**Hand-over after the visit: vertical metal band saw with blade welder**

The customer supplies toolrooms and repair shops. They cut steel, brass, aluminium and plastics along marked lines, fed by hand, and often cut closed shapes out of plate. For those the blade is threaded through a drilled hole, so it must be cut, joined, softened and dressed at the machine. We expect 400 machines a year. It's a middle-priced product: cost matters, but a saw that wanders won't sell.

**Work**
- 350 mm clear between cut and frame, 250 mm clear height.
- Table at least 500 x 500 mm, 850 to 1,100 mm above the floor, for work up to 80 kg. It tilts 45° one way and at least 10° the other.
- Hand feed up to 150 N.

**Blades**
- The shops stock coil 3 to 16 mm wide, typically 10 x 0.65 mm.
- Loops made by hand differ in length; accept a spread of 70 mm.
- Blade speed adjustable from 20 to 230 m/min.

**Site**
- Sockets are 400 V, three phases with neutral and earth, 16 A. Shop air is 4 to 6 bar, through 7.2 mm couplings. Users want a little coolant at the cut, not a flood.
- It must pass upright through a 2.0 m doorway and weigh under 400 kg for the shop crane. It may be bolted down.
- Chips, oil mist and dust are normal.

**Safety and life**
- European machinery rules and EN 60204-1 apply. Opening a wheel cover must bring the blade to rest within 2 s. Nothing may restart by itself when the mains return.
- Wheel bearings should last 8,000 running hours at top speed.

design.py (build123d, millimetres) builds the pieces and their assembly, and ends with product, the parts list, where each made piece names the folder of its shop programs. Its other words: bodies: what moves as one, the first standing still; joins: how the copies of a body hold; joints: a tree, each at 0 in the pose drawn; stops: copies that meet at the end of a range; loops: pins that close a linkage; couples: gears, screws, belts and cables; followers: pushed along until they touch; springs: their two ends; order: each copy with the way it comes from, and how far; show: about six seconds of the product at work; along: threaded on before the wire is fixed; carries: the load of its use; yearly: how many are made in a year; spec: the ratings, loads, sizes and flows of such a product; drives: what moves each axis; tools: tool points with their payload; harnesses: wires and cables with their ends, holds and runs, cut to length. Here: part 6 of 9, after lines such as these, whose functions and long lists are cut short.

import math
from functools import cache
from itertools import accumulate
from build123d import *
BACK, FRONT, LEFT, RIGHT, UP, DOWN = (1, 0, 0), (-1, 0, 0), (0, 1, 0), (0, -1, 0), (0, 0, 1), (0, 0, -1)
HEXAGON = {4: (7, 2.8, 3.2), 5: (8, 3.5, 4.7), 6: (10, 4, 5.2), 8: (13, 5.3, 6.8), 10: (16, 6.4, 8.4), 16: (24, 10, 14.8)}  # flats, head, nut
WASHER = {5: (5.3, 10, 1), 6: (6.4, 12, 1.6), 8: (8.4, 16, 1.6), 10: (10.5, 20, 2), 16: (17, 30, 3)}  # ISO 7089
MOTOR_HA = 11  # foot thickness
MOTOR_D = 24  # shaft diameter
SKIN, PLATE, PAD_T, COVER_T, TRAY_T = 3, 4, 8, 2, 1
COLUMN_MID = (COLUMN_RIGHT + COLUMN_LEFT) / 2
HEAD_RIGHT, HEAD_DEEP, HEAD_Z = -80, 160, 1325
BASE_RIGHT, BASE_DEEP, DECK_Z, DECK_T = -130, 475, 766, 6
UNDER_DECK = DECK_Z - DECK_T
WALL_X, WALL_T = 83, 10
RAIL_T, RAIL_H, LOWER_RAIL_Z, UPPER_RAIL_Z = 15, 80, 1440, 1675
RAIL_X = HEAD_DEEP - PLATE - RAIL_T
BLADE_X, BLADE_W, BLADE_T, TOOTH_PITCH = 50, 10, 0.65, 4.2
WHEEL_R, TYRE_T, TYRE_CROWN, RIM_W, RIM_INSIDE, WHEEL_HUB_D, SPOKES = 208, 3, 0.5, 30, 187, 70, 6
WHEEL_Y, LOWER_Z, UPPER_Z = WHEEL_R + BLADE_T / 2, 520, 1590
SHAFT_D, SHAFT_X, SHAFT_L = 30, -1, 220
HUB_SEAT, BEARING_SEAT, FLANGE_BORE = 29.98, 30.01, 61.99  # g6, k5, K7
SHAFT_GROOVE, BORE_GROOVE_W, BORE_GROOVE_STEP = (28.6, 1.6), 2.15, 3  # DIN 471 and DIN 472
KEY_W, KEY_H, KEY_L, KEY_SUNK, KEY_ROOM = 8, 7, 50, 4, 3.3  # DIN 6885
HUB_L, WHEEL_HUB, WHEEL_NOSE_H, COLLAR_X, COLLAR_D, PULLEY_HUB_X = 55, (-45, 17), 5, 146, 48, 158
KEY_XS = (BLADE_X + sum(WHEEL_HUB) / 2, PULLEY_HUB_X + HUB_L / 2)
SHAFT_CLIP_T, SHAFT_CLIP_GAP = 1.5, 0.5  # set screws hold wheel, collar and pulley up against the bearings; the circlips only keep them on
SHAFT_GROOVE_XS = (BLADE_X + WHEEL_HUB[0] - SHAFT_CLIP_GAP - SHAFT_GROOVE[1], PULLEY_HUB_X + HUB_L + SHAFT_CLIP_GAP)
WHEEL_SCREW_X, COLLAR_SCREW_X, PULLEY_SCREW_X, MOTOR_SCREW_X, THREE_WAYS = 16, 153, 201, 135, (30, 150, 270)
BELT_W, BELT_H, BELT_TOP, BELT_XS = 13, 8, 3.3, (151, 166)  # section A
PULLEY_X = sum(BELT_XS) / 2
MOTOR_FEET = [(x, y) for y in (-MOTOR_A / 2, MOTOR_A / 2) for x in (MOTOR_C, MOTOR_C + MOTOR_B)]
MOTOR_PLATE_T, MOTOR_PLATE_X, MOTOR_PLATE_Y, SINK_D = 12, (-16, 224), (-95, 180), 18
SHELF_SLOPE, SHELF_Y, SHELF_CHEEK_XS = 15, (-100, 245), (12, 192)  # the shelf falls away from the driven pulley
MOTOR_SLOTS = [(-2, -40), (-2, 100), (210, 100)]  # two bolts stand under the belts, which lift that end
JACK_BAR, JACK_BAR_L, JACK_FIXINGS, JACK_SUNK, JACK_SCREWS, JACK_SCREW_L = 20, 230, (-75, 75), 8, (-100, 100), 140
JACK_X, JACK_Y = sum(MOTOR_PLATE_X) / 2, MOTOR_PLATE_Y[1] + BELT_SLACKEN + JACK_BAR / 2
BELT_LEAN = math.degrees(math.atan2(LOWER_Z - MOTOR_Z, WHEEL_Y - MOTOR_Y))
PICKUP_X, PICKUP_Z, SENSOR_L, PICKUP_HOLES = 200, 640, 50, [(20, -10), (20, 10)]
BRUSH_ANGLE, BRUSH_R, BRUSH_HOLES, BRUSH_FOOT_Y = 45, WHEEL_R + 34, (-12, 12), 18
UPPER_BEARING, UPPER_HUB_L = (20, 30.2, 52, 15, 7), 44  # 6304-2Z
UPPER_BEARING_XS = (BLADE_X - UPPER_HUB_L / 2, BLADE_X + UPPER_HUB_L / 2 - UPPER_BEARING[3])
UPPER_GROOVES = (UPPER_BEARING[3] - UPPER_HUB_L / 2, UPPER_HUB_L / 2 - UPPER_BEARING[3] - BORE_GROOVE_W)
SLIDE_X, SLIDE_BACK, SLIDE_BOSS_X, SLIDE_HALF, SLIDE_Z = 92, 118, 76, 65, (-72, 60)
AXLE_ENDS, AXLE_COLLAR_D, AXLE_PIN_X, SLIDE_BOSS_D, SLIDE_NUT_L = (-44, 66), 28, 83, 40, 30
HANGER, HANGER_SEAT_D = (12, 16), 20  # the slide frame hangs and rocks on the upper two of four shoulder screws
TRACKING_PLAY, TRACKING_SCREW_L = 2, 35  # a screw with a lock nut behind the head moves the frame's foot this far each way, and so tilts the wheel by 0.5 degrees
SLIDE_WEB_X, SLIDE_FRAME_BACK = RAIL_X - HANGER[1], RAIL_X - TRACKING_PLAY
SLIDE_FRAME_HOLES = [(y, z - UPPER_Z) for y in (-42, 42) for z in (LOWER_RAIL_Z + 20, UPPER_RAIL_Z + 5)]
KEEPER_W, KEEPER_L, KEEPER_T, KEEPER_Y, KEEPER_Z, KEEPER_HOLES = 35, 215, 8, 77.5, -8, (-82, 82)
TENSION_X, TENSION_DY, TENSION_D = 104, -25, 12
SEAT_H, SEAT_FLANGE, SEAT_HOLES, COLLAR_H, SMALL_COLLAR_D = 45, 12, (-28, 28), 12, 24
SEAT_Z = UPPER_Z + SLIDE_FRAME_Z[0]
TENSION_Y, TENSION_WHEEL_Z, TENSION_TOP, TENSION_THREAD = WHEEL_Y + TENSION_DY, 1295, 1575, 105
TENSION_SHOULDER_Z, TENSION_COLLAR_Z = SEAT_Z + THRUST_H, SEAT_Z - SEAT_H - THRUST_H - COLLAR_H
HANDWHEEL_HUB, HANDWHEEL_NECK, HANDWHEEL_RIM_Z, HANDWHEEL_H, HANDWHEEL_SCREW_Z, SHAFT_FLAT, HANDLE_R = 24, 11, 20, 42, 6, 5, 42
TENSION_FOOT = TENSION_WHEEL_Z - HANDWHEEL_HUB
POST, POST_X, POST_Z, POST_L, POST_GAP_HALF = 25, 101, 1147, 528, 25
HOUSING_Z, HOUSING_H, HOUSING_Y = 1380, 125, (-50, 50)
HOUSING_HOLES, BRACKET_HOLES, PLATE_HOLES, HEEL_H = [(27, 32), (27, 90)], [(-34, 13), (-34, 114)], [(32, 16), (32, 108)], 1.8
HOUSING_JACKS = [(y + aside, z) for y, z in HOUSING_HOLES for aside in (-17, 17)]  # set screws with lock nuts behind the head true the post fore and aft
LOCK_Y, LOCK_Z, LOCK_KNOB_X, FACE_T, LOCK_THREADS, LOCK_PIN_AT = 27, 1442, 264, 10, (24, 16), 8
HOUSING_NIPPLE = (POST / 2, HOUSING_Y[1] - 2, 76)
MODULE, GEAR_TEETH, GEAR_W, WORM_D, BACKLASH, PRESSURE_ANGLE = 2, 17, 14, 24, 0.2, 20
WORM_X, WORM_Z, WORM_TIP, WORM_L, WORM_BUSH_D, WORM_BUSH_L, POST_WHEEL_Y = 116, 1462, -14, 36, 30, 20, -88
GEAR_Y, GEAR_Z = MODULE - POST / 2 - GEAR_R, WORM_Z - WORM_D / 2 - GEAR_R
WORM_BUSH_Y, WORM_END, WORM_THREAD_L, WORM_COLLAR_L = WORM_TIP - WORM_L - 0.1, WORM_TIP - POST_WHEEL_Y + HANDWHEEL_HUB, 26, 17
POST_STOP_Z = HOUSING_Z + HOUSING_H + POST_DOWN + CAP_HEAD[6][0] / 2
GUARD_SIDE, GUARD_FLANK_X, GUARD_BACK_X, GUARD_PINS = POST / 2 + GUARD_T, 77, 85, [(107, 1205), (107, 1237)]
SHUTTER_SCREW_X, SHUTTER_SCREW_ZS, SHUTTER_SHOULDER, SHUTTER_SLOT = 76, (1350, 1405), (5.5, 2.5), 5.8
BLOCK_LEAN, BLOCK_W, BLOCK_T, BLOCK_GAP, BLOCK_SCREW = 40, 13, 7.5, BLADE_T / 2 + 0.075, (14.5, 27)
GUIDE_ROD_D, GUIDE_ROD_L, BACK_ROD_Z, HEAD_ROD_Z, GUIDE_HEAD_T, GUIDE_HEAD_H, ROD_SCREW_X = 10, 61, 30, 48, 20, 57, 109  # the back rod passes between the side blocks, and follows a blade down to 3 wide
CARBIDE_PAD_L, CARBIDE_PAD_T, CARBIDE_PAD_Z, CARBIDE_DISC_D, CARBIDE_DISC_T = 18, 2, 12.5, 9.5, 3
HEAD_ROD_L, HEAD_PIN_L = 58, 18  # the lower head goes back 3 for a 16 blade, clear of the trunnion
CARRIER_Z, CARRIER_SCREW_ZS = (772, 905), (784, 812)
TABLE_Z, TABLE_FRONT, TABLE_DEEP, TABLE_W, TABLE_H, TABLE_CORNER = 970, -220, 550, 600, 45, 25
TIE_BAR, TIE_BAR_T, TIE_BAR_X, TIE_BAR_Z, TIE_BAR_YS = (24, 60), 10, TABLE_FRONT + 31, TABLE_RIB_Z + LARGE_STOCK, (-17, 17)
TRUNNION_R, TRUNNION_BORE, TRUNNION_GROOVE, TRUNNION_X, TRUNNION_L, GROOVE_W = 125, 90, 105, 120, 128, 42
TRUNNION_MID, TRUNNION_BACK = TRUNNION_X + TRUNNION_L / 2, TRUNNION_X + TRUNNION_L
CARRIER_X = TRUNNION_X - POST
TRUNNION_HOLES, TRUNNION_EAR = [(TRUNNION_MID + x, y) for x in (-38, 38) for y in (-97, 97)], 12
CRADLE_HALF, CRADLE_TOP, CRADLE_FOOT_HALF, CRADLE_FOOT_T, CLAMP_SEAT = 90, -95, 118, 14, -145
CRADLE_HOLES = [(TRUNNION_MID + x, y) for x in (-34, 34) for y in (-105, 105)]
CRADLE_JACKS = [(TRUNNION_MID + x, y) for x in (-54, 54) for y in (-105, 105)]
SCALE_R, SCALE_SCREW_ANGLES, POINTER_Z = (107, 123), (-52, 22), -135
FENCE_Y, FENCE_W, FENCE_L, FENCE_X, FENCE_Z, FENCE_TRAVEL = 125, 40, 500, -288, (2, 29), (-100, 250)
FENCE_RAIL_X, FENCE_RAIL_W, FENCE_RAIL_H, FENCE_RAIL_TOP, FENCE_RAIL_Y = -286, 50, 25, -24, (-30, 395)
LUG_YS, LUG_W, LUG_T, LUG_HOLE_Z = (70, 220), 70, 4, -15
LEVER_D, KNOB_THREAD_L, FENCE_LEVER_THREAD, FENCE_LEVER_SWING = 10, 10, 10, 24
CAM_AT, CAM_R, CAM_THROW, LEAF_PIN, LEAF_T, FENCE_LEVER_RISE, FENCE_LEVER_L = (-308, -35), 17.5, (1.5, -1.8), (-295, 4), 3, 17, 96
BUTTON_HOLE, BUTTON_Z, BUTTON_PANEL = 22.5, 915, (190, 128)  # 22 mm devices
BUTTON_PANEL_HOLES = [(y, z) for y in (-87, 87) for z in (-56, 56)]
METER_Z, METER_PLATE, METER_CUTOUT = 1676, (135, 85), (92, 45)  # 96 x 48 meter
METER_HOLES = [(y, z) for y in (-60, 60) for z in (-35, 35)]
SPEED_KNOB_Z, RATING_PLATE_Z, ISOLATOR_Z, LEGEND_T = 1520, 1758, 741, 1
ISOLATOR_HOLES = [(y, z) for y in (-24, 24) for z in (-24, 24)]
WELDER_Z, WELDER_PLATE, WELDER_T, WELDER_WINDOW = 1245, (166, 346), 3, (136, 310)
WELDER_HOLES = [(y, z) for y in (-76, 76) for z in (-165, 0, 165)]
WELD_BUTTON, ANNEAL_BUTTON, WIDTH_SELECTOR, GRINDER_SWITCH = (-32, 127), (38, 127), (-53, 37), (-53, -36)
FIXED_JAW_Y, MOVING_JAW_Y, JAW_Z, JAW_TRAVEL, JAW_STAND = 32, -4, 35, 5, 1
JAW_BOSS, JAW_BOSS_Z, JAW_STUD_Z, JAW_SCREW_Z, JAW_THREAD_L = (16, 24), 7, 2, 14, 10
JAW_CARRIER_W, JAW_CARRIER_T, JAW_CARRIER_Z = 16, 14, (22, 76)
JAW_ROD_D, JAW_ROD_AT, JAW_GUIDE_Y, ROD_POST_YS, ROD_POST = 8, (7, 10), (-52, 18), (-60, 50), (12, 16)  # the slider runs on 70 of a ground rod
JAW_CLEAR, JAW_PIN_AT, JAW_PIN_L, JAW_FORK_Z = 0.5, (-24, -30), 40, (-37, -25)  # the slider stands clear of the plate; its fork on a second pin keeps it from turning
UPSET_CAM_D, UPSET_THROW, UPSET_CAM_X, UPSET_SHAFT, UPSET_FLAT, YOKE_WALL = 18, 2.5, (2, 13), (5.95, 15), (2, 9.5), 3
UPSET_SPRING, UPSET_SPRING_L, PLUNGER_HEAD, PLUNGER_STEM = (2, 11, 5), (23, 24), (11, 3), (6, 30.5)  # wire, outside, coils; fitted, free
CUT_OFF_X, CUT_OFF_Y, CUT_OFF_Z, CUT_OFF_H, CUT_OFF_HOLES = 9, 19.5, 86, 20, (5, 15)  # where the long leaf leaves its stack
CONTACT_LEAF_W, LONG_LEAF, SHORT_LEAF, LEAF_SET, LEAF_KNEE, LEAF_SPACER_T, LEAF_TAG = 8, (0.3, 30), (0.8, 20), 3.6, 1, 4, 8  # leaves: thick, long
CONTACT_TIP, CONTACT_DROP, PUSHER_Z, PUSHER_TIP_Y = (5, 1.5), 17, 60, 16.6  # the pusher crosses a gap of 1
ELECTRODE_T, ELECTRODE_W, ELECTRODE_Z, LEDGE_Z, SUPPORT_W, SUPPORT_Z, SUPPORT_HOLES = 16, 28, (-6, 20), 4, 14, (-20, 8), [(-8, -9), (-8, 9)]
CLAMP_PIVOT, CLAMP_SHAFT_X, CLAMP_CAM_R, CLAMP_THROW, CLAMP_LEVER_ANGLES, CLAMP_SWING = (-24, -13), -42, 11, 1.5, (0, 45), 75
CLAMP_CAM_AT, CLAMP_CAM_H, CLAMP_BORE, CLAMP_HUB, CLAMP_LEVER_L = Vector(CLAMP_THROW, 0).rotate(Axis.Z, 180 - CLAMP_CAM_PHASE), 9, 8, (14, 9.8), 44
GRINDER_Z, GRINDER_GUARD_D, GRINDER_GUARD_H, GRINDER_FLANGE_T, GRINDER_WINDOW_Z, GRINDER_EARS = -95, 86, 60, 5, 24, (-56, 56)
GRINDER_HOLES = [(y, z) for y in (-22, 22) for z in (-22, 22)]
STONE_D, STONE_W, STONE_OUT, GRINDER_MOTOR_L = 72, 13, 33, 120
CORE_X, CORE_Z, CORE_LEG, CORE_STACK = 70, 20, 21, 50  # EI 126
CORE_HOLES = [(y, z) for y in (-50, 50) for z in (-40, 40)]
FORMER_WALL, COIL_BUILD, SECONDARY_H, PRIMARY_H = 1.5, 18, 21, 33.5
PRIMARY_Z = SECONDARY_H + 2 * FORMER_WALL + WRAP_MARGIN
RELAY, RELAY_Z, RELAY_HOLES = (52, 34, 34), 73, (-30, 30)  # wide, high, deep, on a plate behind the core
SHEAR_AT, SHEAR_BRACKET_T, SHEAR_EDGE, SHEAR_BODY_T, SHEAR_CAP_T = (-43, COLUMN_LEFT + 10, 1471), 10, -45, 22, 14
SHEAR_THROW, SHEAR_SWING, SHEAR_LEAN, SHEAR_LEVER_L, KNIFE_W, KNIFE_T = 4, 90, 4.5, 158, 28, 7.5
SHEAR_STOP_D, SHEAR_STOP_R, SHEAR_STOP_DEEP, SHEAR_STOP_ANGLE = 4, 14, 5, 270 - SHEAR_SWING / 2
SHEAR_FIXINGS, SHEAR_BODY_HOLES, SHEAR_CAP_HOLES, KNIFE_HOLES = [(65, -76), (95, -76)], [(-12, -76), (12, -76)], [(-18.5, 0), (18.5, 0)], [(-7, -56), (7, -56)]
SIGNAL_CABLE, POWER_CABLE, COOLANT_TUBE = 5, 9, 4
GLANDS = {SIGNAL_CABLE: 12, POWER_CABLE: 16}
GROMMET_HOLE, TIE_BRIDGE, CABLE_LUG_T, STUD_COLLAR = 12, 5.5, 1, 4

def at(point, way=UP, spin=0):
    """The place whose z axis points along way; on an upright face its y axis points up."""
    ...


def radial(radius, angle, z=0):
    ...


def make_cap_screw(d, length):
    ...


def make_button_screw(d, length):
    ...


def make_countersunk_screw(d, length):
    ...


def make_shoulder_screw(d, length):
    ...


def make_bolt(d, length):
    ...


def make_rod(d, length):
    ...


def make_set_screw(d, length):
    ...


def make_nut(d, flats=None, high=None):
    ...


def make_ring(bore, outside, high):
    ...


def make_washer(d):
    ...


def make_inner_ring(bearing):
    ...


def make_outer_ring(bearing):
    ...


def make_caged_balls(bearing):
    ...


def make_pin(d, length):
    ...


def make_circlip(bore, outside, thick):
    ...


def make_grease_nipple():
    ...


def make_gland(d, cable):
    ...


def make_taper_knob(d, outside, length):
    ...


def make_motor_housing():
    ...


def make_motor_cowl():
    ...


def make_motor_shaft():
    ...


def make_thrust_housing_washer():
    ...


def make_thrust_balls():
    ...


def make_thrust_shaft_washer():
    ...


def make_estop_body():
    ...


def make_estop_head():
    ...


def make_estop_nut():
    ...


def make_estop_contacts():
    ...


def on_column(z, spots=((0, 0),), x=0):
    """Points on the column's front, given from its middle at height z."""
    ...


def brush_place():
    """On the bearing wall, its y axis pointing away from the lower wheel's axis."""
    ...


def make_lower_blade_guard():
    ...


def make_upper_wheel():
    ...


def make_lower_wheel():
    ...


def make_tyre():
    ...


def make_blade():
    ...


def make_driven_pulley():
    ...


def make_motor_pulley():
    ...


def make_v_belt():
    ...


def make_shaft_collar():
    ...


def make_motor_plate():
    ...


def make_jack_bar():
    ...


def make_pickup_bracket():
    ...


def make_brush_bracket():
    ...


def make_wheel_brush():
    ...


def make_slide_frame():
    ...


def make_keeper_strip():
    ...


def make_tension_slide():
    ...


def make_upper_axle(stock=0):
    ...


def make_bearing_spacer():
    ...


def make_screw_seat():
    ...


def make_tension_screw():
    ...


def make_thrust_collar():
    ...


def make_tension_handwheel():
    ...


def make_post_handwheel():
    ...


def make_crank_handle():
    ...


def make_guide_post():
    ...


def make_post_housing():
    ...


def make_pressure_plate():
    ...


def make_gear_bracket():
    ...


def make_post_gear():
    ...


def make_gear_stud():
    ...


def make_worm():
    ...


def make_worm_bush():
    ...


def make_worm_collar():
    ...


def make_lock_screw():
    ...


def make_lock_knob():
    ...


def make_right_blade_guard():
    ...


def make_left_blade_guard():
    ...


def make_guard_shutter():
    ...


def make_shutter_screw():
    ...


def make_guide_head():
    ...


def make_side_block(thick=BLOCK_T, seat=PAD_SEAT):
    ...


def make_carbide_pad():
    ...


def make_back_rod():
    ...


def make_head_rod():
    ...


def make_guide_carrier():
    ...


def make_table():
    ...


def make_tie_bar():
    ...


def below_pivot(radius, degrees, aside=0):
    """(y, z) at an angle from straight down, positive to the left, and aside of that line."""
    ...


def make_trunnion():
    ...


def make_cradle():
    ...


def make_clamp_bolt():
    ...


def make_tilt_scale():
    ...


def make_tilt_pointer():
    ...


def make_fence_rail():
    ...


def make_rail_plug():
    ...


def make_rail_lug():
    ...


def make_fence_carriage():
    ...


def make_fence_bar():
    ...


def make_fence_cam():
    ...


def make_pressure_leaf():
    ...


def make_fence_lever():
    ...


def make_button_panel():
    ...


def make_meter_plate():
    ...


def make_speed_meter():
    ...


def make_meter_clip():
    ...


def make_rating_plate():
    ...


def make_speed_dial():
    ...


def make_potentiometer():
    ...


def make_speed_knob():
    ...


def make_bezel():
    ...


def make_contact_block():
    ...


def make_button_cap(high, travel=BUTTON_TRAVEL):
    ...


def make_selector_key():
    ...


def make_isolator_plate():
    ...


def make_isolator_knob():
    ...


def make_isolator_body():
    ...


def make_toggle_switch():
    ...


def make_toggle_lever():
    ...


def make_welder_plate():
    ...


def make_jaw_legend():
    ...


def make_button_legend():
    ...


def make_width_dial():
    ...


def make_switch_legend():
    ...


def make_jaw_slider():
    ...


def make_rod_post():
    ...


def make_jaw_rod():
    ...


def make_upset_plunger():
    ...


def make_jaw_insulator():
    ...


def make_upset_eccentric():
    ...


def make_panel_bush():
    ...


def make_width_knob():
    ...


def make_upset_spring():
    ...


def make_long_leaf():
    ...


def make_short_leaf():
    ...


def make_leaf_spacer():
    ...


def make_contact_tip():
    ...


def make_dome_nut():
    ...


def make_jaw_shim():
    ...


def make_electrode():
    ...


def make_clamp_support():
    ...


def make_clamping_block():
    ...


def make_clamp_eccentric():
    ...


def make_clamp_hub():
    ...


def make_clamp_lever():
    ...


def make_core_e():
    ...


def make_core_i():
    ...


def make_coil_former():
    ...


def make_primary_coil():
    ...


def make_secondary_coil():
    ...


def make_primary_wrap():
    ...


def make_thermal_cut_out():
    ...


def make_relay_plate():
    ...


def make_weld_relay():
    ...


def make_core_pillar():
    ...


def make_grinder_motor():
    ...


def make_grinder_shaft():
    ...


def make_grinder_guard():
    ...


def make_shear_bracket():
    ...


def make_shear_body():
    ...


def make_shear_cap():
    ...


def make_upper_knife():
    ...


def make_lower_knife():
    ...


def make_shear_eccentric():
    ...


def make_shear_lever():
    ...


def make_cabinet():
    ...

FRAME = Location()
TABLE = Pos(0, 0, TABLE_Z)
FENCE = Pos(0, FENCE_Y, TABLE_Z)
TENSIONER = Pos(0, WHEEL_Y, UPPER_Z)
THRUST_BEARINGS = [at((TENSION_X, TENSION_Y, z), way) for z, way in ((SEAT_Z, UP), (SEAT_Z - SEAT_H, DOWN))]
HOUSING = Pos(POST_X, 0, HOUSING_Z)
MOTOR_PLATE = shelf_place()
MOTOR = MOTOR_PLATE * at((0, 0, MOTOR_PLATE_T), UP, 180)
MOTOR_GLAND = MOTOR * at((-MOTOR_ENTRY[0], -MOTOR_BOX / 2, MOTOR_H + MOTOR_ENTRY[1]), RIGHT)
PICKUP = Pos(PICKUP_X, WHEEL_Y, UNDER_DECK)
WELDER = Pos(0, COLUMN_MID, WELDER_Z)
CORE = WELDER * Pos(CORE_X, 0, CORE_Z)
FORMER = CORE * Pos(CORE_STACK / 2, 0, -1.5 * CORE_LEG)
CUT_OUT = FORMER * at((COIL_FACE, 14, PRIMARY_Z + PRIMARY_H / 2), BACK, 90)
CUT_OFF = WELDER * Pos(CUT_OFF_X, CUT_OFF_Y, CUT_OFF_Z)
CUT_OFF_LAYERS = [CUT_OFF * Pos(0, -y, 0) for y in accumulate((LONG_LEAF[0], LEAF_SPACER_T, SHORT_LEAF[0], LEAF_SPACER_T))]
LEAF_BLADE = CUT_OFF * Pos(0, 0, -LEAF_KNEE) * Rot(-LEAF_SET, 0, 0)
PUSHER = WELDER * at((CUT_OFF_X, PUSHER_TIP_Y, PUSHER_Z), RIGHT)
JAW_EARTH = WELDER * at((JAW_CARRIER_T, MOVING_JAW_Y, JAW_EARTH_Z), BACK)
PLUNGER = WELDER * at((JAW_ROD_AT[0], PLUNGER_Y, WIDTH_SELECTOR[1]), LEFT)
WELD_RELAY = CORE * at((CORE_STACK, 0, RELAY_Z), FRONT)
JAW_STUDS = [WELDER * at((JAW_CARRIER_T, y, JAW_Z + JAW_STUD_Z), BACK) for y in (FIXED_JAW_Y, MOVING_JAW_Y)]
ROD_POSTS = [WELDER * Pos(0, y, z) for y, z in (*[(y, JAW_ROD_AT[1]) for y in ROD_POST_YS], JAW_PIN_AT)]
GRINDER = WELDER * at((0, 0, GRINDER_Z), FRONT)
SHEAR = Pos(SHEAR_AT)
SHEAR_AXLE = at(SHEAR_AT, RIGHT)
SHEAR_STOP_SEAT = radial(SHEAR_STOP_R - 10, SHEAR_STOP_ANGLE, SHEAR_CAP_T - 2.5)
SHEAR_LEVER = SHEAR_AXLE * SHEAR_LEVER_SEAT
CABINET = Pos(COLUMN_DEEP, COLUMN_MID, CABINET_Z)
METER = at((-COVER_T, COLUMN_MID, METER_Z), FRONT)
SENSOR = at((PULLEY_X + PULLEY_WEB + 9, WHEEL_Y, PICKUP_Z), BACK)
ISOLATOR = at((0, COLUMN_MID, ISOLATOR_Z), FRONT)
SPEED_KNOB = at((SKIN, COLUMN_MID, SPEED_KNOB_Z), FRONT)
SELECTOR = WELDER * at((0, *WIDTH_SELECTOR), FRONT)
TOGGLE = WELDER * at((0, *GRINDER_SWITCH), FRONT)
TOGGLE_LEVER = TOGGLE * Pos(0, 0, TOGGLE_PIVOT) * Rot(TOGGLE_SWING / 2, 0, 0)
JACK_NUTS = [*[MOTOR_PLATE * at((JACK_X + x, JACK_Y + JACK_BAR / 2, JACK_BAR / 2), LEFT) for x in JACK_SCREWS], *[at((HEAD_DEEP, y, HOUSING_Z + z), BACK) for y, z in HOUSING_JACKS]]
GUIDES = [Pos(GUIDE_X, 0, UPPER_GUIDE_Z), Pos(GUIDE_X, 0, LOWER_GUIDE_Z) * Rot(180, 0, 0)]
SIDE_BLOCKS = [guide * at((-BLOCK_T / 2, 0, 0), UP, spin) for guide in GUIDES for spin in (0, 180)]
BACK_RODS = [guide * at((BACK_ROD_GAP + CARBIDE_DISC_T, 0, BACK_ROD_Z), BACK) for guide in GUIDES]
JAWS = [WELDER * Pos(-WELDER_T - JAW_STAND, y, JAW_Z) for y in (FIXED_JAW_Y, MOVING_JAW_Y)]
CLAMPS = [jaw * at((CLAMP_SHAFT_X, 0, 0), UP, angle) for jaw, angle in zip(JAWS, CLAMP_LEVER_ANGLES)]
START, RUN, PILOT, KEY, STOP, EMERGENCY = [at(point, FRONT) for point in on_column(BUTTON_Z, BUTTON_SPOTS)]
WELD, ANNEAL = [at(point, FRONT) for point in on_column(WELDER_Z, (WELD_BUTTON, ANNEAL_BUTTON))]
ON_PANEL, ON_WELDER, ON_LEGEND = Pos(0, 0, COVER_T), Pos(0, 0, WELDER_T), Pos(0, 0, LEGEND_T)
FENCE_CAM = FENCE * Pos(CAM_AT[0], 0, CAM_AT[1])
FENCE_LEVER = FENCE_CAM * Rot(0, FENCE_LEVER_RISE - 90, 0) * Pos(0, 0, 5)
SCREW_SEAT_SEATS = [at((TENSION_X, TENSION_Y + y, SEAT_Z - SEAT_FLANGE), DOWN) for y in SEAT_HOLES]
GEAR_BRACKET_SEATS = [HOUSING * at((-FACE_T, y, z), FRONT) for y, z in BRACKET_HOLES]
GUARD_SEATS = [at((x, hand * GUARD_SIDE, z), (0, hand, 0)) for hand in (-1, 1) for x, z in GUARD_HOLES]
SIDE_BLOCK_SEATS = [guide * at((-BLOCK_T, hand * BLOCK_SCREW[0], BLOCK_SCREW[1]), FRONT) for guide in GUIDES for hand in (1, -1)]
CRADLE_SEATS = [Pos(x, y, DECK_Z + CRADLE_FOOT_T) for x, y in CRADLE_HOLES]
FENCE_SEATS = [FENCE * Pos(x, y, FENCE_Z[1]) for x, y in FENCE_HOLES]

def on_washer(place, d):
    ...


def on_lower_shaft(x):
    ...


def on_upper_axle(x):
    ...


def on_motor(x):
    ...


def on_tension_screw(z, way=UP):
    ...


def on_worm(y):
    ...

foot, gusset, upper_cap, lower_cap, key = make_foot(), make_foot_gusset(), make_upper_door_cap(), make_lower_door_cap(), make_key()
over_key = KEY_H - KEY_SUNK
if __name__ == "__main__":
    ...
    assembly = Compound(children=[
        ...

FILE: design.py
        *[Pos(x, WHEEL_Y, LOWER_Z + SHAFT_D / 2 - KEY_SUNK) * key for x in KEY_XS],  # Key
        on_lower_shaft(COLLAR_X) * make_shaft_collar(),  # Shaft collar-1
        *[on_lower_shaft(COLLAR_SCREW_X) * radial(HUB_SEAT / 2 + 8, angle) * make_set_screw(6, 8) for angle in THREE_WAYS],  # Collar set screw
        on_lower_shaft(PULLEY_X) * make_driven_pulley(),  # Driven pulley-1
        *[on_lower_shaft(PULLEY_SCREW_X) * radial(SHAFT_D / 2 + 30 + lift, angle) * make_cap_screw(12, 30) for angle, lift in ((0, 0), (90, over_key))],  # Pulley screw
        *[on_lower_shaft(x) * make_circlip(SHAFT_GROOVE[0], 36, SHAFT_CLIP_T) for x in SHAFT_GROOVE_XS[::-1]],  # Shaft circlip
        on_lower_shaft(BLADE_X) * make_lower_wheel(),  # Lower wheel-1
        *[on_lower_shaft(WHEEL_SCREW_X) * radial(HUB_SEAT / 2 + 16, angle) * make_set_screw(10, 16) for angle in THREE_WAYS],  # Wheel set screw
        *[place(BLADE_X - RIM_W / 2) * make_tyre() for place in (on_lower_shaft, on_upper_axle)],  # Tyre
        Pos(BLADE_X - BLADE_W / 2, WHEEL_Y, LOWER_Z) * make_blade(),  # Blade-1
        MOTOR * make_motor_housing(),  # Motor housing-1
        MOTOR * make_motor_cowl(),  # Motor cowl-1
        MOTOR * make_motor_shaft(),  # Motor shaft-1
        MOTOR_GLAND * make_gland(GLANDS[POWER_CABLE], POWER_CABLE),  # Motor gland-1
        on_motor(PULLEY_X) * make_motor_pulley(),  # Motor pulley-1
        *[on_motor(MOTOR_SCREW_X) * radial(MOTOR_D / 2 + 10 + lift, angle) * make_set_screw(8, 10) for angle, lift in ((0, 0), (90, over_key))],  # Motor pulley set screw
        *[on_motor(x) * Rot(0, 0, BELT_LEAN - SHELF_SLOPE) * make_v_belt() for x in BELT_XS],  # V belt
        MOTOR_PLATE * make_motor_plate(),  # Motor plate-1
        *[MOTOR_PLATE * Pos(x, y, MOTOR_PLATE_T + MOTOR_HA) * make_washer(8) for x, y in MOTOR_FEET],  # Motor washer
        *[MOTOR_PLATE * at((x, y, 0), DOWN) * make_countersunk_screw(8, 35) for x, y in MOTOR_FEET],  # Motor screw
        *[MOTOR_PLATE * Pos(x, y, MOTOR_PLATE_T + MOTOR_HA + WASHER[8][2]) * make_nut(8) for x, y in MOTOR_FEET],  # Motor nut
        *[MOTOR_PLATE * Pos(x, y, MOTOR_PLATE_T) * make_washer(8) for x, y in MOTOR_SLOTS],  # Motor plate washer
        *[MOTOR_PLATE * Pos(x, y, MOTOR_PLATE_T + WASHER[8][2]) * make_bolt(8, 25) for x, y in MOTOR_SLOTS],  # Motor plate bolt
        MOTOR_PLATE * Pos(JACK_X, JACK_Y) * make_jack_bar(),  # Jack bar-1
        *[MOTOR_PLATE * Pos(JACK_X + x, JACK_Y, JACK_BAR - JACK_SUNK) * make_cap_screw(8, 20) for x in JACK_FIXINGS],  # Jack bar screw
        *[MOTOR_PLATE * at((JACK_X + x, MOTOR_PLATE_Y[1] + JACK_SCREW_L, JACK_BAR / 2), LEFT) * make_bolt(8, JACK_SCREW_L) for x in JACK_SCREWS],  # Jack screw
        *[place * make_nut(8) for place in JACK_NUTS],  # Jack lock nut
        PICKUP * make_pickup_bracket(),  # Pickup bracket-1
        *[PICKUP * at((x, y, -SKIN), DOWN) * make_cap_screw(5, 8) for x, y in PICKUP_HOLES],  # Pickup bracket screw
        SENSOR * make_pin(12, SENSOR_L),  # Speed pickup-1
        *[at((x, WHEEL_Y, PICKUP_Z), way) * make_nut(12, 17, 4) for x, way in ((PICKUP_X, FRONT), (PICKUP_X + SKIN, BACK))],  # Pickup nut
        brush_place() * make_brush_bracket(),  # Brush bracket-1
        *[brush_place() * Pos(x, BRUSH_FOOT_Y, COVER_T) * make_cap_screw(6, 10) for x in BRUSH_HOLES],  # Brush bracket screw
        brush_place() * Pos(0, 0, WALL_X - BLADE_X) * make_wheel_brush(),  # Wheel brush-1
        *[brush_place() * at((x, COVER_T, WALL_X - BLADE_X), LEFT) * make_cap_screw(5, 10) for x in BRUSH_HOLES],  # Brush screw

        TENSIONER * make_slide_frame(),  # Slide frame-1
        *[TENSIONER * at((RAIL_X, y, z), FRONT) * make_shoulder_screw(*HANGER) for y, z in SLIDE_FRAME_HOLES],  # Slide frame screw
        at((SLIDE_FRAME_BACK + TRACKING_SCREW_L, WHEEL_Y, LOWER_RAIL_Z), BACK) * make_bolt(10, TRACKING_SCREW_L),  # Tracking screw-1
        at((HEAD_DEEP, WHEEL_Y, LOWER_RAIL_Z), BACK) * make_nut(10),  # Tracking lock nut-1
        TENSIONER * make_tension_slide(),  # Tension slide-1
        *[TENSIONER * Pos(SLIDE_X, y, KEEPER_Z) * make_keeper_strip() for y in (-KEEPER_Y, KEEPER_Y)],  # Keeper strip
        *[TENSIONER * at((SLIDE_X - KEEPER_T, y, KEEPER_Z + z), FRONT) * make_ring(8.1, 14.8, 2) for y in (-KEEPER_Y, KEEPER_Y) for z in KEEPER_HOLES],  # Keeper lock washer
        *[TENSIONER * at((SLIDE_X - KEEPER_T - 2, y, KEEPER_Z + z), FRONT) * make_bolt(8, 25) for y in (-KEEPER_Y, KEEPER_Y) for z in KEEPER_HOLES],  # Keeper bolt
        on_upper_axle(BLADE_X) * make_upper_axle(),  # Upper axle-1
        TENSIONER * Pos(AXLE_PIN_X, 0, -20) * make_pin(5, 40),  # Axle pin-1
        on_upper_axle(BLADE_X) * make_upper_wheel(),  # Upper wheel-1
        *[on_upper_axle(x) * make_outer_ring(UPPER_BEARING) for x in UPPER_BEARING_XS],  # Upper bearing outer ring
        *[on_upper_axle(x) * make_caged_balls(UPPER_BEARING) for x in UPPER_BEARING_XS],  # Upper bearing balls
        *[on_upper_axle(x) * make_inner_ring(UPPER_BEARING) for x in UPPER_BEARING_XS],  # Upper bearing inner ring
        *[on_upper_axle(BLADE_X + z) * make_circlip(45, 55, 2) for z in (UPPER_GROOVES[0], UPPER_GROOVES[1] + BORE_GROOVE_W - 2)],  # Hub circlip
        on_upper_axle(BLADE_X + UPPER_GROOVES[0]) * make_bearing_spacer(),  # Bearing spacer-1
        on_upper_axle(BLADE_X - UPPER_HUB_L / 2 - 3.5) * make_ring(16.2, 27.4, 3.5),  # Axle lock washer-1
        on_upper_axle(BLADE_X - UPPER_HUB_L / 2 - 3.5 - HEXAGON[16][2]) * make_nut(16),  # Axle nut-1
        on_tension_screw(SEAT_Z) * make_screw_seat(),  # Screw seat-1
        *[place * make_washer(8) for place in SCREW_SEAT_SEATS],  # Seat washer
        *[on_washer(place, 8) * make_cap_screw(8, 25) for place in SCREW_SEAT_SEATS],  # Seat screw
        on_tension_screw(TENSION_FOOT) * make_tension_screw(),  # Tension screw-1
        *[place * make_thrust_housing_washer() for place in THRUST_BEARINGS],  # Thrust bearing housing washer
        *[place * make_thrust_balls() for place in THRUST_BEARINGS],  # Thrust bearing balls
        *[place * make_thrust_shaft_washer() for place in THRUST_BEARINGS],  # Thrust bearing shaft washer
        on_tension_screw(TENSION_COLLAR_Z) * make_thrust_collar(),  # Thrust collar-1
        at((TENSION_X - 12, TENSION_Y, TENSION_COLLAR_Z + COLLAR_H / 2), BACK) * make_pin(3, 24),  # Collar pin-1
        on_tension_screw(TENSION_WHEEL_Z, DOWN) * make_tension_handwheel(),  # Tension handwheel-1
        *[place * radial(SHAFT_FLAT + 10, 90, HANDWHEEL_SCREW_Z) * make_cap_screw(6, 10) for place in (on_tension_screw(TENSION_WHEEL_Z, DOWN), on_worm(POST_WHEEL_Y))],  # Handwheel set screw

        HOUSING * make_post_housing(),  # Post housing-1
        *[HOUSING * at((11, y, z), FRONT) * make_cap_screw(8, 40) for y, z in HOUSING_HOLES],  # Housing screw
        *[at((RAIL_X + 30, y, HOUSING_Z + z), BACK) * make_set_screw(8, 30) for y, z in HOUSING_JACKS],  # Housing jack screw
        HOUSING * at(HOUSING_NIPPLE, LEFT) * make_grease_nipple(),  # Grease nipple-1
        Pos(POST_X, 0, POST_Z) * make_guide_post(),  # Guide post-1
        at((POST_X + POST / 2, POST / 2, POST_STOP_Z), LEFT) * make_cap_screw(6, 10),  # Post stop screw-1
        HOUSING * Pos(-0.05, 0, 0) * make_pressure_plate(),  # Pressure plate-1
        *[HOUSING * at((HEEL_H, y, z), FRONT) * make_shoulder_screw(6, 12) for y, z in PLATE_HOLES],  # Pressure plate screw
        at((RAIL_X, LOCK_Y, LOCK_Z), BACK) * make_washer(10),  # Lock screw washer-1
        at((RAIL_X + WASHER[10][2], LOCK_Y, LOCK_Z), BACK) * make_lock_screw(),  # Lock screw-1
        at((LOCK_KNOB_X, LOCK_Y, LOCK_Z), BACK) * make_lock_knob(),  # Lock knob-1
        Pos(LOCK_KNOB_X + LOCK_PIN_AT, LOCK_Y, LOCK_Z - 12) * make_pin(3, 24),  # Lock knob pin-1
        HOUSING * make_gear_bracket(),  # Gear bracket-1
        *[place * make_washer(6) for place in GEAR_BRACKET_SEATS],  # Gear bracket washer
        *[on_washer(place, 6) * make_cap_screw(6, 25) for place in GEAR_BRACKET_SEATS],  # Gear bracket screw
        at((WORM_X, GEAR_Y, GEAR_Z), BACK) * make_post_gear(),  # Post gear-1
        at((WORM_X - GEAR_W / 2 - 0.1, GEAR_Y, GEAR_Z), BACK) * make_gear_stud(),  # Gear stud-1
        on_worm(WORM_TIP) * make_worm(),  # Worm-1
        on_worm(WORM_BUSH_Y) * make_worm_bush(),  # Worm bush-1
        on_worm(WORM_BUSH_Y) * radial(WORM_BUSH_D / 2 + 10, 180, (WORM_BUSH_L + 1) / 2) * make_set_screw(6, 10),  # Bush set screw-1
        on_worm(WORM_BUSH_Y - WORM_BUSH_L - 0.05) * make_worm_collar(),  # Worm collar-1
        on_worm(WORM_BUSH_Y - WORM_BUSH_L - 0.05) * radial(11.975, 90, 13) * make_set_screw(5, 6),  # Worm collar set screw-1
        on_worm(POST_WHEEL_Y) * make_post_handwheel(),  # Post handwheel-1
        on_worm(POST_WHEEL_Y) * Pos(0, HANDLE_R, HANDWHEEL_H) * make_crank_handle(),  # Crank handle-1
        FRAME * make_right_blade_guard(),  # Right blade guard-1
        FRAME * make_left_blade_guard(),  # Left blade guard-1
        *[at((x, GUARD_SIDE, z), RIGHT) * make_pin(4, 12) for x, z in GUARD_PINS],  # Guard pin
        FRAME * make_guard_shutter(),  # Guard shutter-1
        *[at((SHUTTER_SCREW_X, GUARD_SIDE, z), LEFT) * make_shutter_screw() for z in SHUTTER_SCREW_ZS],  # Shutter screw
        *[at((SHUTTER_SCREW_X, POST / 2, z), RIGHT, 30) * make_nut(4) for z in SHUTTER_SCREW_ZS],  # Shutter nut
        *[place * make_washer(6) for place in GUARD_SEATS],  # Guard washer
        *[on_washer(place, 6) * make_cap_screw(6, 12) for place in GUARD_SEATS],  # Guard screw
        *[guide * make_guide_head() for guide in GUIDES],  # Guide head
        *[place * make_side_block() for place in SIDE_BLOCKS],  # Side block
        *[place * Pos(0, BLOCK_GAP, CARBIDE_PAD_Z) * make_carbide_pad() for place in SIDE_BLOCKS],  # Carbide pad
        *[place * make_washer(5) for place in SIDE_BLOCK_SEATS],  # Side block washer
        *[on_washer(place, 5) * make_cap_screw(5, 20) for place in SIDE_BLOCK_SEATS],  # Side block screw
        *[place * make_back_rod() for place in BACK_RODS],  # Back rod
        *[place * make_rod(CARBIDE_DISC_D, CARBIDE_DISC_T) for place in BACK_RODS],  # Carbide disc
        *[guide * at((2, 0, HEAD_ROD_Z), BACK) * make_head_rod() for guide in GUIDES],  # Head rod

        *[guide * at((GUIDE_HEAD_T / 2, 0, GUIDE_HEAD_H), DOWN) * make_pin(3, HEAD_PIN_L) for guide in GUIDES],  # Guide head pin
        *[at((ROD_SCREW_X, GUIDE_ROD_D / 2 + 9.99, (guide * Pos(0, 0, z)).position.Z), LEFT) * make_cap_screw(6, 10) for guide in GUIDES for z in (BACK_ROD_Z, HEAD_ROD_Z)],  # Rod clamp screw
        Pos(CARRIER_X, 0, CARRIER_Z[0]) * make_guide_carrier(),  # Guide carrier-1
        FRAME * make_lower_blade_guard(),  # Lower blade guard-1
        *[at((CARRIER_X - COVER_T, 0, z), FRONT) * make_cap_screw(10, 45) for z in CARRIER_SCREW_ZS],  # Carrier screw

        TABLE * make_table(),  # Table-1
        TABLE * Pos(TIE_BAR_X, 0, TIE_BAR_Z) * make_tie_bar(),  # Table tie bar-1
        *[TABLE * at((TIE_BAR_X, y, TIE_BAR_Z - TIE_BAR_T), DOWN) * make_cap_screw(8, 25) for y in TIE_BAR_YS],  # Tie bar screw
        TABLE * make_trunnion(),  # Trunnion-1
        *[TABLE * at((x, y, -TABLE_H - TRUNNION_EAR), DOWN) * make_cap_screw(8, 25) for x, y in TRUNNION_HOLES],  # Trunnion screw
        TABLE * make_cradle(),  # Cradle-1
        *[place * make_washer(8) for place in CRADLE_SEATS],  # Cradle bolt washer
        *[on_washer(place, 8) * make_bolt(8, 35) for place in CRADLE_SEATS],  # Cradle bolt
        *[at((x, y, UNDER_DECK), DOWN) * make_washer(8) for x, y in CRADLE_HOLES],  # Cradle washer
        *[at((x, y, UNDER_DECK - WASHER[8][2]), DOWN) * make_nut(8) for x, y in CRADLE_HOLES],  # Cradle nut
        *[Pos(x, y, DECK_Z + 16) * make_set_screw(8, 16) for x, y in CRADLE_JACKS],  # Cradle set screw
        TABLE * Pos(TRUNNION_MID, 0, -TRUNNION_GROOVE) * make_clamp_bolt(),  # Clamp bolt-1
        TABLE * at((TRUNNION_MID, 0, CLAMP_SEAT), DOWN) * make_washer(16),  # Clamp washer-1
        TABLE * at((TRUNNION_MID, 0, CLAMP_SEAT - WASHER[16][2]), DOWN) * make_nut(16),  # Clamp nut-1
        TABLE * Pos(TRUNNION_BACK, 0, 0) * make_tilt_scale(),  # Tilt scale-1
        TABLE * Pos(TRUNNION_BACK, 0, POINTER_Z) * make_tilt_pointer(),  # Tilt pointer-1
        *[TABLE * at((TRUNNION_BACK + LEGEND_T, *below_pivot(sum(SCALE_R) / 2, angle)), BACK) * make_button_screw(4, 8) for angle in SCALE_SCREW_ANGLES],  # Scale screw
        TABLE * at((TRUNNION_BACK + LEGEND_T, 0, POINTER_Z), BACK) * make_button_screw(4, 8),  # Pointer screw-1
        TABLE * make_fence_rail(),  # Fence rail-1
        *[TABLE * at((FENCE_RAIL_X + FENCE_RAIL_W / 2, y, FENCE_RAIL_TOP - FENCE_RAIL_H / 2), way) * make_rail_plug() for y, way in zip(FENCE_RAIL_Y, (RIGHT, LEFT))],  # Rail plug
        *[TABLE * Pos(0, y, 0) * make_rail_lug() for y in LUG_YS],  # Rail lug
        *[TABLE * at((TABLE_FRONT - LUG_T, y, LUG_HOLE_Z), FRONT) * make_button_screw(6, 16) for y in LUG_YS],  # Rail bolt
        FENCE * make_fence_carriage(),  # Fence carriage-1
        FENCE * make_fence_bar(),  # Fence bar-1
        *[place * make_washer(6) for place in FENCE_SEATS],  # Fence washer
        *[on_washer(place, 6) * make_button_screw(6, 16) for place in FENCE_SEATS],  # Fence screw
        FENCE_CAM * at((0, 0, 0), RIGHT) * Pos(CAM_THROW) * make_fence_cam(),  # Fence cam-1
        FENCE_CAM * at((0, -FENCE_W / 2, 0), LEFT) * make_pin(8, FENCE_W),  # Cam pin-1
        FENCE * Pos(LEAF_PIN[0], 0, LEAF_PIN[1]) * make_pressure_leaf(),  # Pressure leaf-1
        FENCE * at((LEAF_PIN[0], -FENCE_W / 2, LEAF_PIN[1]), LEFT) * make_pin(6, FENCE_W),  # Leaf pin-1
        FENCE_LEVER * make_fence_lever(),  # Fence lever-1
        *[place * Pos(0, 0, long - KNOB_THREAD_L) * make_taper_knob(LEVER_D, 20, 28) for place, long in ((FENCE_LEVER, FENCE_LEVER_L), (SHEAR_LEVER, SHEAR_LEVER_L))],  # Lever knob

        Pos(0, COLUMN_MID, BUTTON_Z) * make_button_panel(),  # Button panel-1
        *[at(point, FRONT) * make_cap_screw(5, 10) for point in on_column(BUTTON_Z, BUTTON_PANEL_HOLES, -COVER_T)],  # Button panel screw
        *[place * ON_PANEL * make_bezel() for place in (START, RUN, STOP)],  # Button bezel
        *[place * ON_WELDER * ON_LEGEND * make_bezel() for place in (WELD, ANNEAL)],  # Button bezel
        *[place * make_contact_block() for place in (START, RUN, STOP, WELD, ANNEAL)],  # Button contacts
        *[place * ON_PANEL * make_button_cap(17) for place in (START, RUN)],  # Start button
        STOP * ON_PANEL * make_button_cap(17),  # Stop button-1
        WELD * ON_WELDER * ON_LEGEND * make_button_cap(13),  # Weld button-1
        ANNEAL * ON_WELDER * ON_LEGEND * make_button_cap(20),  # Anneal button-1
        PILOT * ON_PANEL * make_bezel(),  # Pilot lamp bezel-1
        PILOT * ON_PANEL * make_button_cap(15, travel=0),  # Pilot lamp lens-1
        PILOT * make_contact_block(),  # Pilot lamp holder-1
        KEY * ON_PANEL * make_bezel(),  # Key switch bezel-1
        KEY * ON_PANEL * make_selector_key(),  # Selector key-1
        KEY * make_contact_block(),  # Key switch contacts-1
        EMERGENCY * ON_PANEL * make_ring(BUTTON_HOLE, 48, LEGEND_T),  # Emergency stop disc-1
        EMERGENCY * ON_PANEL * ON_LEGEND * make_estop_body(),  # Emergency stop body-1
        EMERGENCY * ON_PANEL * ON_LEGEND * make_estop_head(),  # Emergency stop head-1
        EMERGENCY * ON_PANEL * make_estop_nut(),  # Emergency stop nut-1
        EMERGENCY * ON_PANEL * ON_LEGEND * make_estop_contacts(),  # Emergency stop contacts-1
        Pos(0, COLUMN_MID, METER_Z) * make_meter_plate(),  # Meter plate-1
        *[at(point, FRONT) * make_cap_screw(5, 10) for point in on_column(METER_Z, METER_HOLES, -COVER_T)],  # Meter plate screw
        METER * make_speed_meter(),  # Speed meter-1
        at((0, COLUMN_MID, METER_Z), FRONT) * make_meter_clip(),  # Meter clip-1
        at((0, COLUMN_MID, RATING_PLATE_Z), FRONT) * make_rating_plate(),  # Rating plate-1
        SPEED_KNOB * Pos(0, 0, SKIN) * make_speed_dial(),  # Speed dial-1
        SPEED_KNOB * make_potentiometer(),  # Speed potentiometer-1
        SPEED_KNOB * make_speed_knob(),  # Speed knob-1
        *[place * Pos(0, 0, SKIN + LEGEND_T) * make_nut(8, 11, 2) for place in (SPEED_KNOB, SELECTOR, TOGGLE)],  # Panel nut
        ISOLATOR * make_isolator_plate(),  # Isolator plate-1
        ISOLATOR * make_isolator_knob(),  # Isolator knob-1
        ISOLATOR * Pos(0, 0, -SKIN) * make_isolator_body(),  # Isolator body-1
        *[ISOLATOR * Pos(x, y, 7) * make_button_screw(4, 20) for x, y in ISOLATOR_HOLES],  # Isolator screw

        WELDER * make_welder_plate(),  # Welder plate-1
        *[at(point, FRONT) * make_cap_screw(5, 10) for point in on_column(WELDER_Z, WELDER_HOLES, -WELDER_T)],  # Welder plate screw
        WELDER * at((-WELDER_T, 0, WELD_BUTTON[1]), FRONT) * make_button_legend(),  # Button legend-1
        WELDER * make_jaw_legend(),  # Jaw legend-1
        SELECTOR * ON_WELDER * make_width_dial(),  # Width dial-1
        SELECTOR * make_panel_bush(),  # Panel bush-1
        SELECTOR * Pos(0, 0, -UPSET_CAM_X[0]) * make_ring(6.2, 12.5, 0.5),  # Upset disc spring-1
        SELECTOR * make_upset_eccentric(),  # Upset eccentric-1
        SELECTOR * make_width_knob(),  # Width knob-1
        SELECTOR * radial(UPSET_FLAT[0] + 6, 270, 12.5) * make_set_screw(3, 6),  # Width knob set screw-1
        TOGGLE * ON_WELDER * make_switch_legend(),  # Switch legend-1
        TOGGLE * make_toggle_switch(),  # Toggle switch-1
        TOGGLE_LEVER * make_toggle_lever(),  # Toggle lever-1
        WELDER * make_jaw_insulator(),  # Jaw insulator-1
        WELDER * make_jaw_slider(),  # Jaw slider-1
        JAWS[0] * make_jaw_shim(),  # Jaw shim-1
        *[jaw * make_electrode() for jaw in JAWS],  # Electrode
        *[stud * Pos(0, JAW_SCREW_Z - JAW_STUD_Z, 0) * make_cap_screw(4, 25) for stud in JAW_STUDS],  # Electrode screw
        *[stud * Pos(0, 0, 13) * make_rod(8, 40) for stud in JAW_STUDS],  # Electrode stud
        *[stud * Pos(0, 0, z) * make_nut(8, high=4) for stud in JAW_STUDS for z in (0, 4 + CABLE_LUG_T)],  # Electrode nut
        *[place * make_rod_post() for place in ROD_POSTS],  # Rod post
        WELDER * at((JAW_ROD_AT[0], ROD_POST_YS[0] - ROD_POST[0] / 2, JAW_ROD_AT[1]), LEFT) * make_jaw_rod(),  # Jaw rod-1
        ROD_POSTS[2] * at((JAW_ROD_AT[0], -ROD_POST[0] / 2, 0), LEFT) * make_pin(JAW_ROD_D, JAW_PIN_L),  # Jaw guide pin-1
        *[place * at((JAW_ROD_AT[0] + JAW_ROD_D / 2 + 5.98, 0, 0), BACK) * make_set_screw(5, 6) for place in ROD_POSTS],  # Jaw rod set screw
        JAW_EARTH * Pos(0, 0, CABLE_LUG_T) * make_cap_screw(4, 12),  # Jaw earth screw-1
        PLUNGER * make_upset_plunger(),  # Upset plunger-1
        PLUNGER * Pos(0, 0, PLUNGER_HEAD[1]) * make_upset_spring(),  # Upset spring-1
        PUSHER * Pos(0, 0, 38) * make_bolt(4, 35),  # Pusher screw-1
        WELDER * at((CUT_OFF_X, MOVING_JAW_Y - JAW_CARRIER_W / 2, PUSHER_Z), RIGHT) * make_nut(4),  # Pusher nut-1
        PUSHER * at((0, 0, 8), DOWN) * make_dome_nut(),  # Pusher cap-1
        CUT_OFF * make_long_leaf(),  # Long leaf-1
        CUT_OFF_LAYERS[1] * make_short_leaf(),  # Short leaf-1
        *[layer * make_leaf_spacer() for layer in CUT_OFF_LAYERS[::2]],  # Leaf spacer
        LEAF_BLADE * at((0, -LONG_LEAF[0], LEAF_KNEE - CONTACT_DROP), RIGHT) * make_contact_tip(),  # Contact tip-1
        CUT_OFF_LAYERS[1] * at((0, 0, -CONTACT_DROP), LEFT) * make_contact_tip(),  # Contact tip-2
        *[CUT_OFF_LAYERS[3] * at((0, 0, z), RIGHT) * make_cap_screw(3, 16) for z in CUT_OFF_HOLES],  # Leaf screw
        *[jaw * make_clamp_support() for jaw in JAWS],  # Clamp support
        *[jaw * at((x, y, SUPPORT_Z[0]), DOWN) * make_cap_screw(4, 20) for jaw in JAWS for x, y in SUPPORT_HOLES],  # Support screw
        *[jaw * make_clamping_block() for jaw in JAWS],  # Clamping block
        *[jaw * at((CLAMP_PIVOT[0], -12, CLAMP_PIVOT[1]), LEFT) * make_pin(4, 24) for jaw in JAWS],  # Block pin
        *[clamp * make_clamp_eccentric() for clamp in CLAMPS],  # Clamp eccentric
        *[clamp * Pos(0, 0, SUPPORT_Z[0] - 10) * make_clamp_hub() for clamp in CLAMPS],  # Clamp hub
        *[clamp * at((3, 0, SUPPORT_Z[0] - 5), FRONT) * make_clamp_lever() for clamp in CLAMPS],  # Clamp lever
        *[clamp * at((3 + KNOB_THREAD_L - CLAMP_LEVER_L, 0, SUPPORT_Z[0] - 5), FRONT) * make_taper_knob(5, 12, 22) for clamp in CLAMPS],  # Clamp knob
        *[WELDER * at((0, y, CORE_Z + z), BACK) * make_core_pillar() for y, z in CORE_HOLES],  # Core pillar
        CORE * make_core_e(),  # Core E-1
        CORE * make_core_i(),  # Core I-1
        FORMER * make_coil_former(),  # Coil former-1
        FORMER * Pos(0, 0, PRIMARY_Z) * make_primary_coil(),  # Primary coil-1
        FORMER * Pos(0, 0, PRIMARY_Z) * make_primary_wrap(),  # Primary wrap-1
        FORMER * Pos(0, 0, FORMER_WALL) * make_secondary_coil(),  # Secondary coil-1
        CUT_OUT * make_thermal_cut_out(),  # Thermal cutout-1
        CORE * Pos(CORE_STACK, 0, 0) * make_relay_plate(),  # Relay plate-1
        WELD_RELAY * make_weld_relay(),  # Weld relay-1
        *[WELD_RELAY * Pos(x, 0, 2) * make_button_screw(4, 6) for x in RELAY_HOLES],  # Relay screw
        *[CORE * at((CORE_STACK + COVER_T * (z > 0), y, z), BACK) * make_cap_screw(5, 60) for y, z in CORE_HOLES],  # Core screw
        GRINDER * make_grinder_motor(),  # Grinder motor-1
        GRINDER * make_grinder_shaft(),  # Grinder shaft-1
        *[GRINDER * Pos(x, y, WELDER_T) * make_cap_screw(5, 10) for x, y in GRINDER_HOLES],  # Grinder motor screw
        *[GRINDER * Pos(0, 0, z) * make_ring(10.5, 30, 2) for z in (STONE_OUT - 2, STONE_OUT + STONE_W)],  # Wheel washer
        GRINDER * Pos(0, 0, STONE_OUT) * make_ring(10.1, STONE_D, STONE_W),  # Grinding wheel-1
        GRINDER * Pos(0, 0, STONE_OUT + STONE_W + 2) * make_nut(10, 16, 5),  # Grinding wheel nut-1
        GRINDER * ON_WELDER * make_grinder_guard(),  # Grinder guard-1
        *[GRINDER * ON_WELDER * Pos(x, 0, GRINDER_FLANGE_T) * make_cap_screw(5, 10) for x in GRINDER_EARS],  # Grinder guard screw

        SHEAR * make_shear_bracket(),  # Shear bracket-1
        *[SHEAR * at((x, 0, z), LEFT) * make_cap_screw(8, 20) for x, z in SHEAR_FIXINGS],  # Shear bracket screw
        SHEAR * make_shear_body(),  # Shear body-1
        *[SHEAR * at((x, SHEAR_BODY_T, z), LEFT) * make_cap_screw(6, 30) for x, z in SHEAR_BODY_HOLES],  # Shear body screw
        SHEAR * make_shear_cap(),  # Shear cap-1
        *[SHEAR * at((x, SHEAR_BODY_T, z), LEFT) * make_cap_screw(4, 30) for x, z in SHEAR_CAP_HOLES],  # Shear cap screw
        SHEAR_AXLE * Pos(0, 0, 0.05) * make_upper_knife(),  # Upper knife-1
        at(SHEAR_AT, LEFT) * make_lower_knife(),  # Lower knife-1
        *[SHEAR * at((x, SHEAR_BODY_T, z), LEFT) * make_cap_screw(4, 20) for x, z in KNIFE_HOLES],  # Knife screw
        SHEAR_AXLE * make_shear_eccentric(),  # Shear eccentric-1
        SHEAR_AXLE * SHEAR_STOP_SEAT * make_pin(SHEAR_STOP_D, 10),  # Shear stop pin-1
        SHEAR * at((0, SHEAR_BODY_T + 0.1, 0), LEFT) * make_ring(6.4, 12, 0.5),  # Shear wave washer-1
        SHEAR * at((0, SHEAR_BODY_T + 0.6, 0), LEFT) * make_circlip(5, 11, 0.7),  # Shear clip-1
        SHEAR_LEVER * make_shear_lever(),  # Shear lever-1

        CABINET * make_cabinet(),  # Cabinet-1
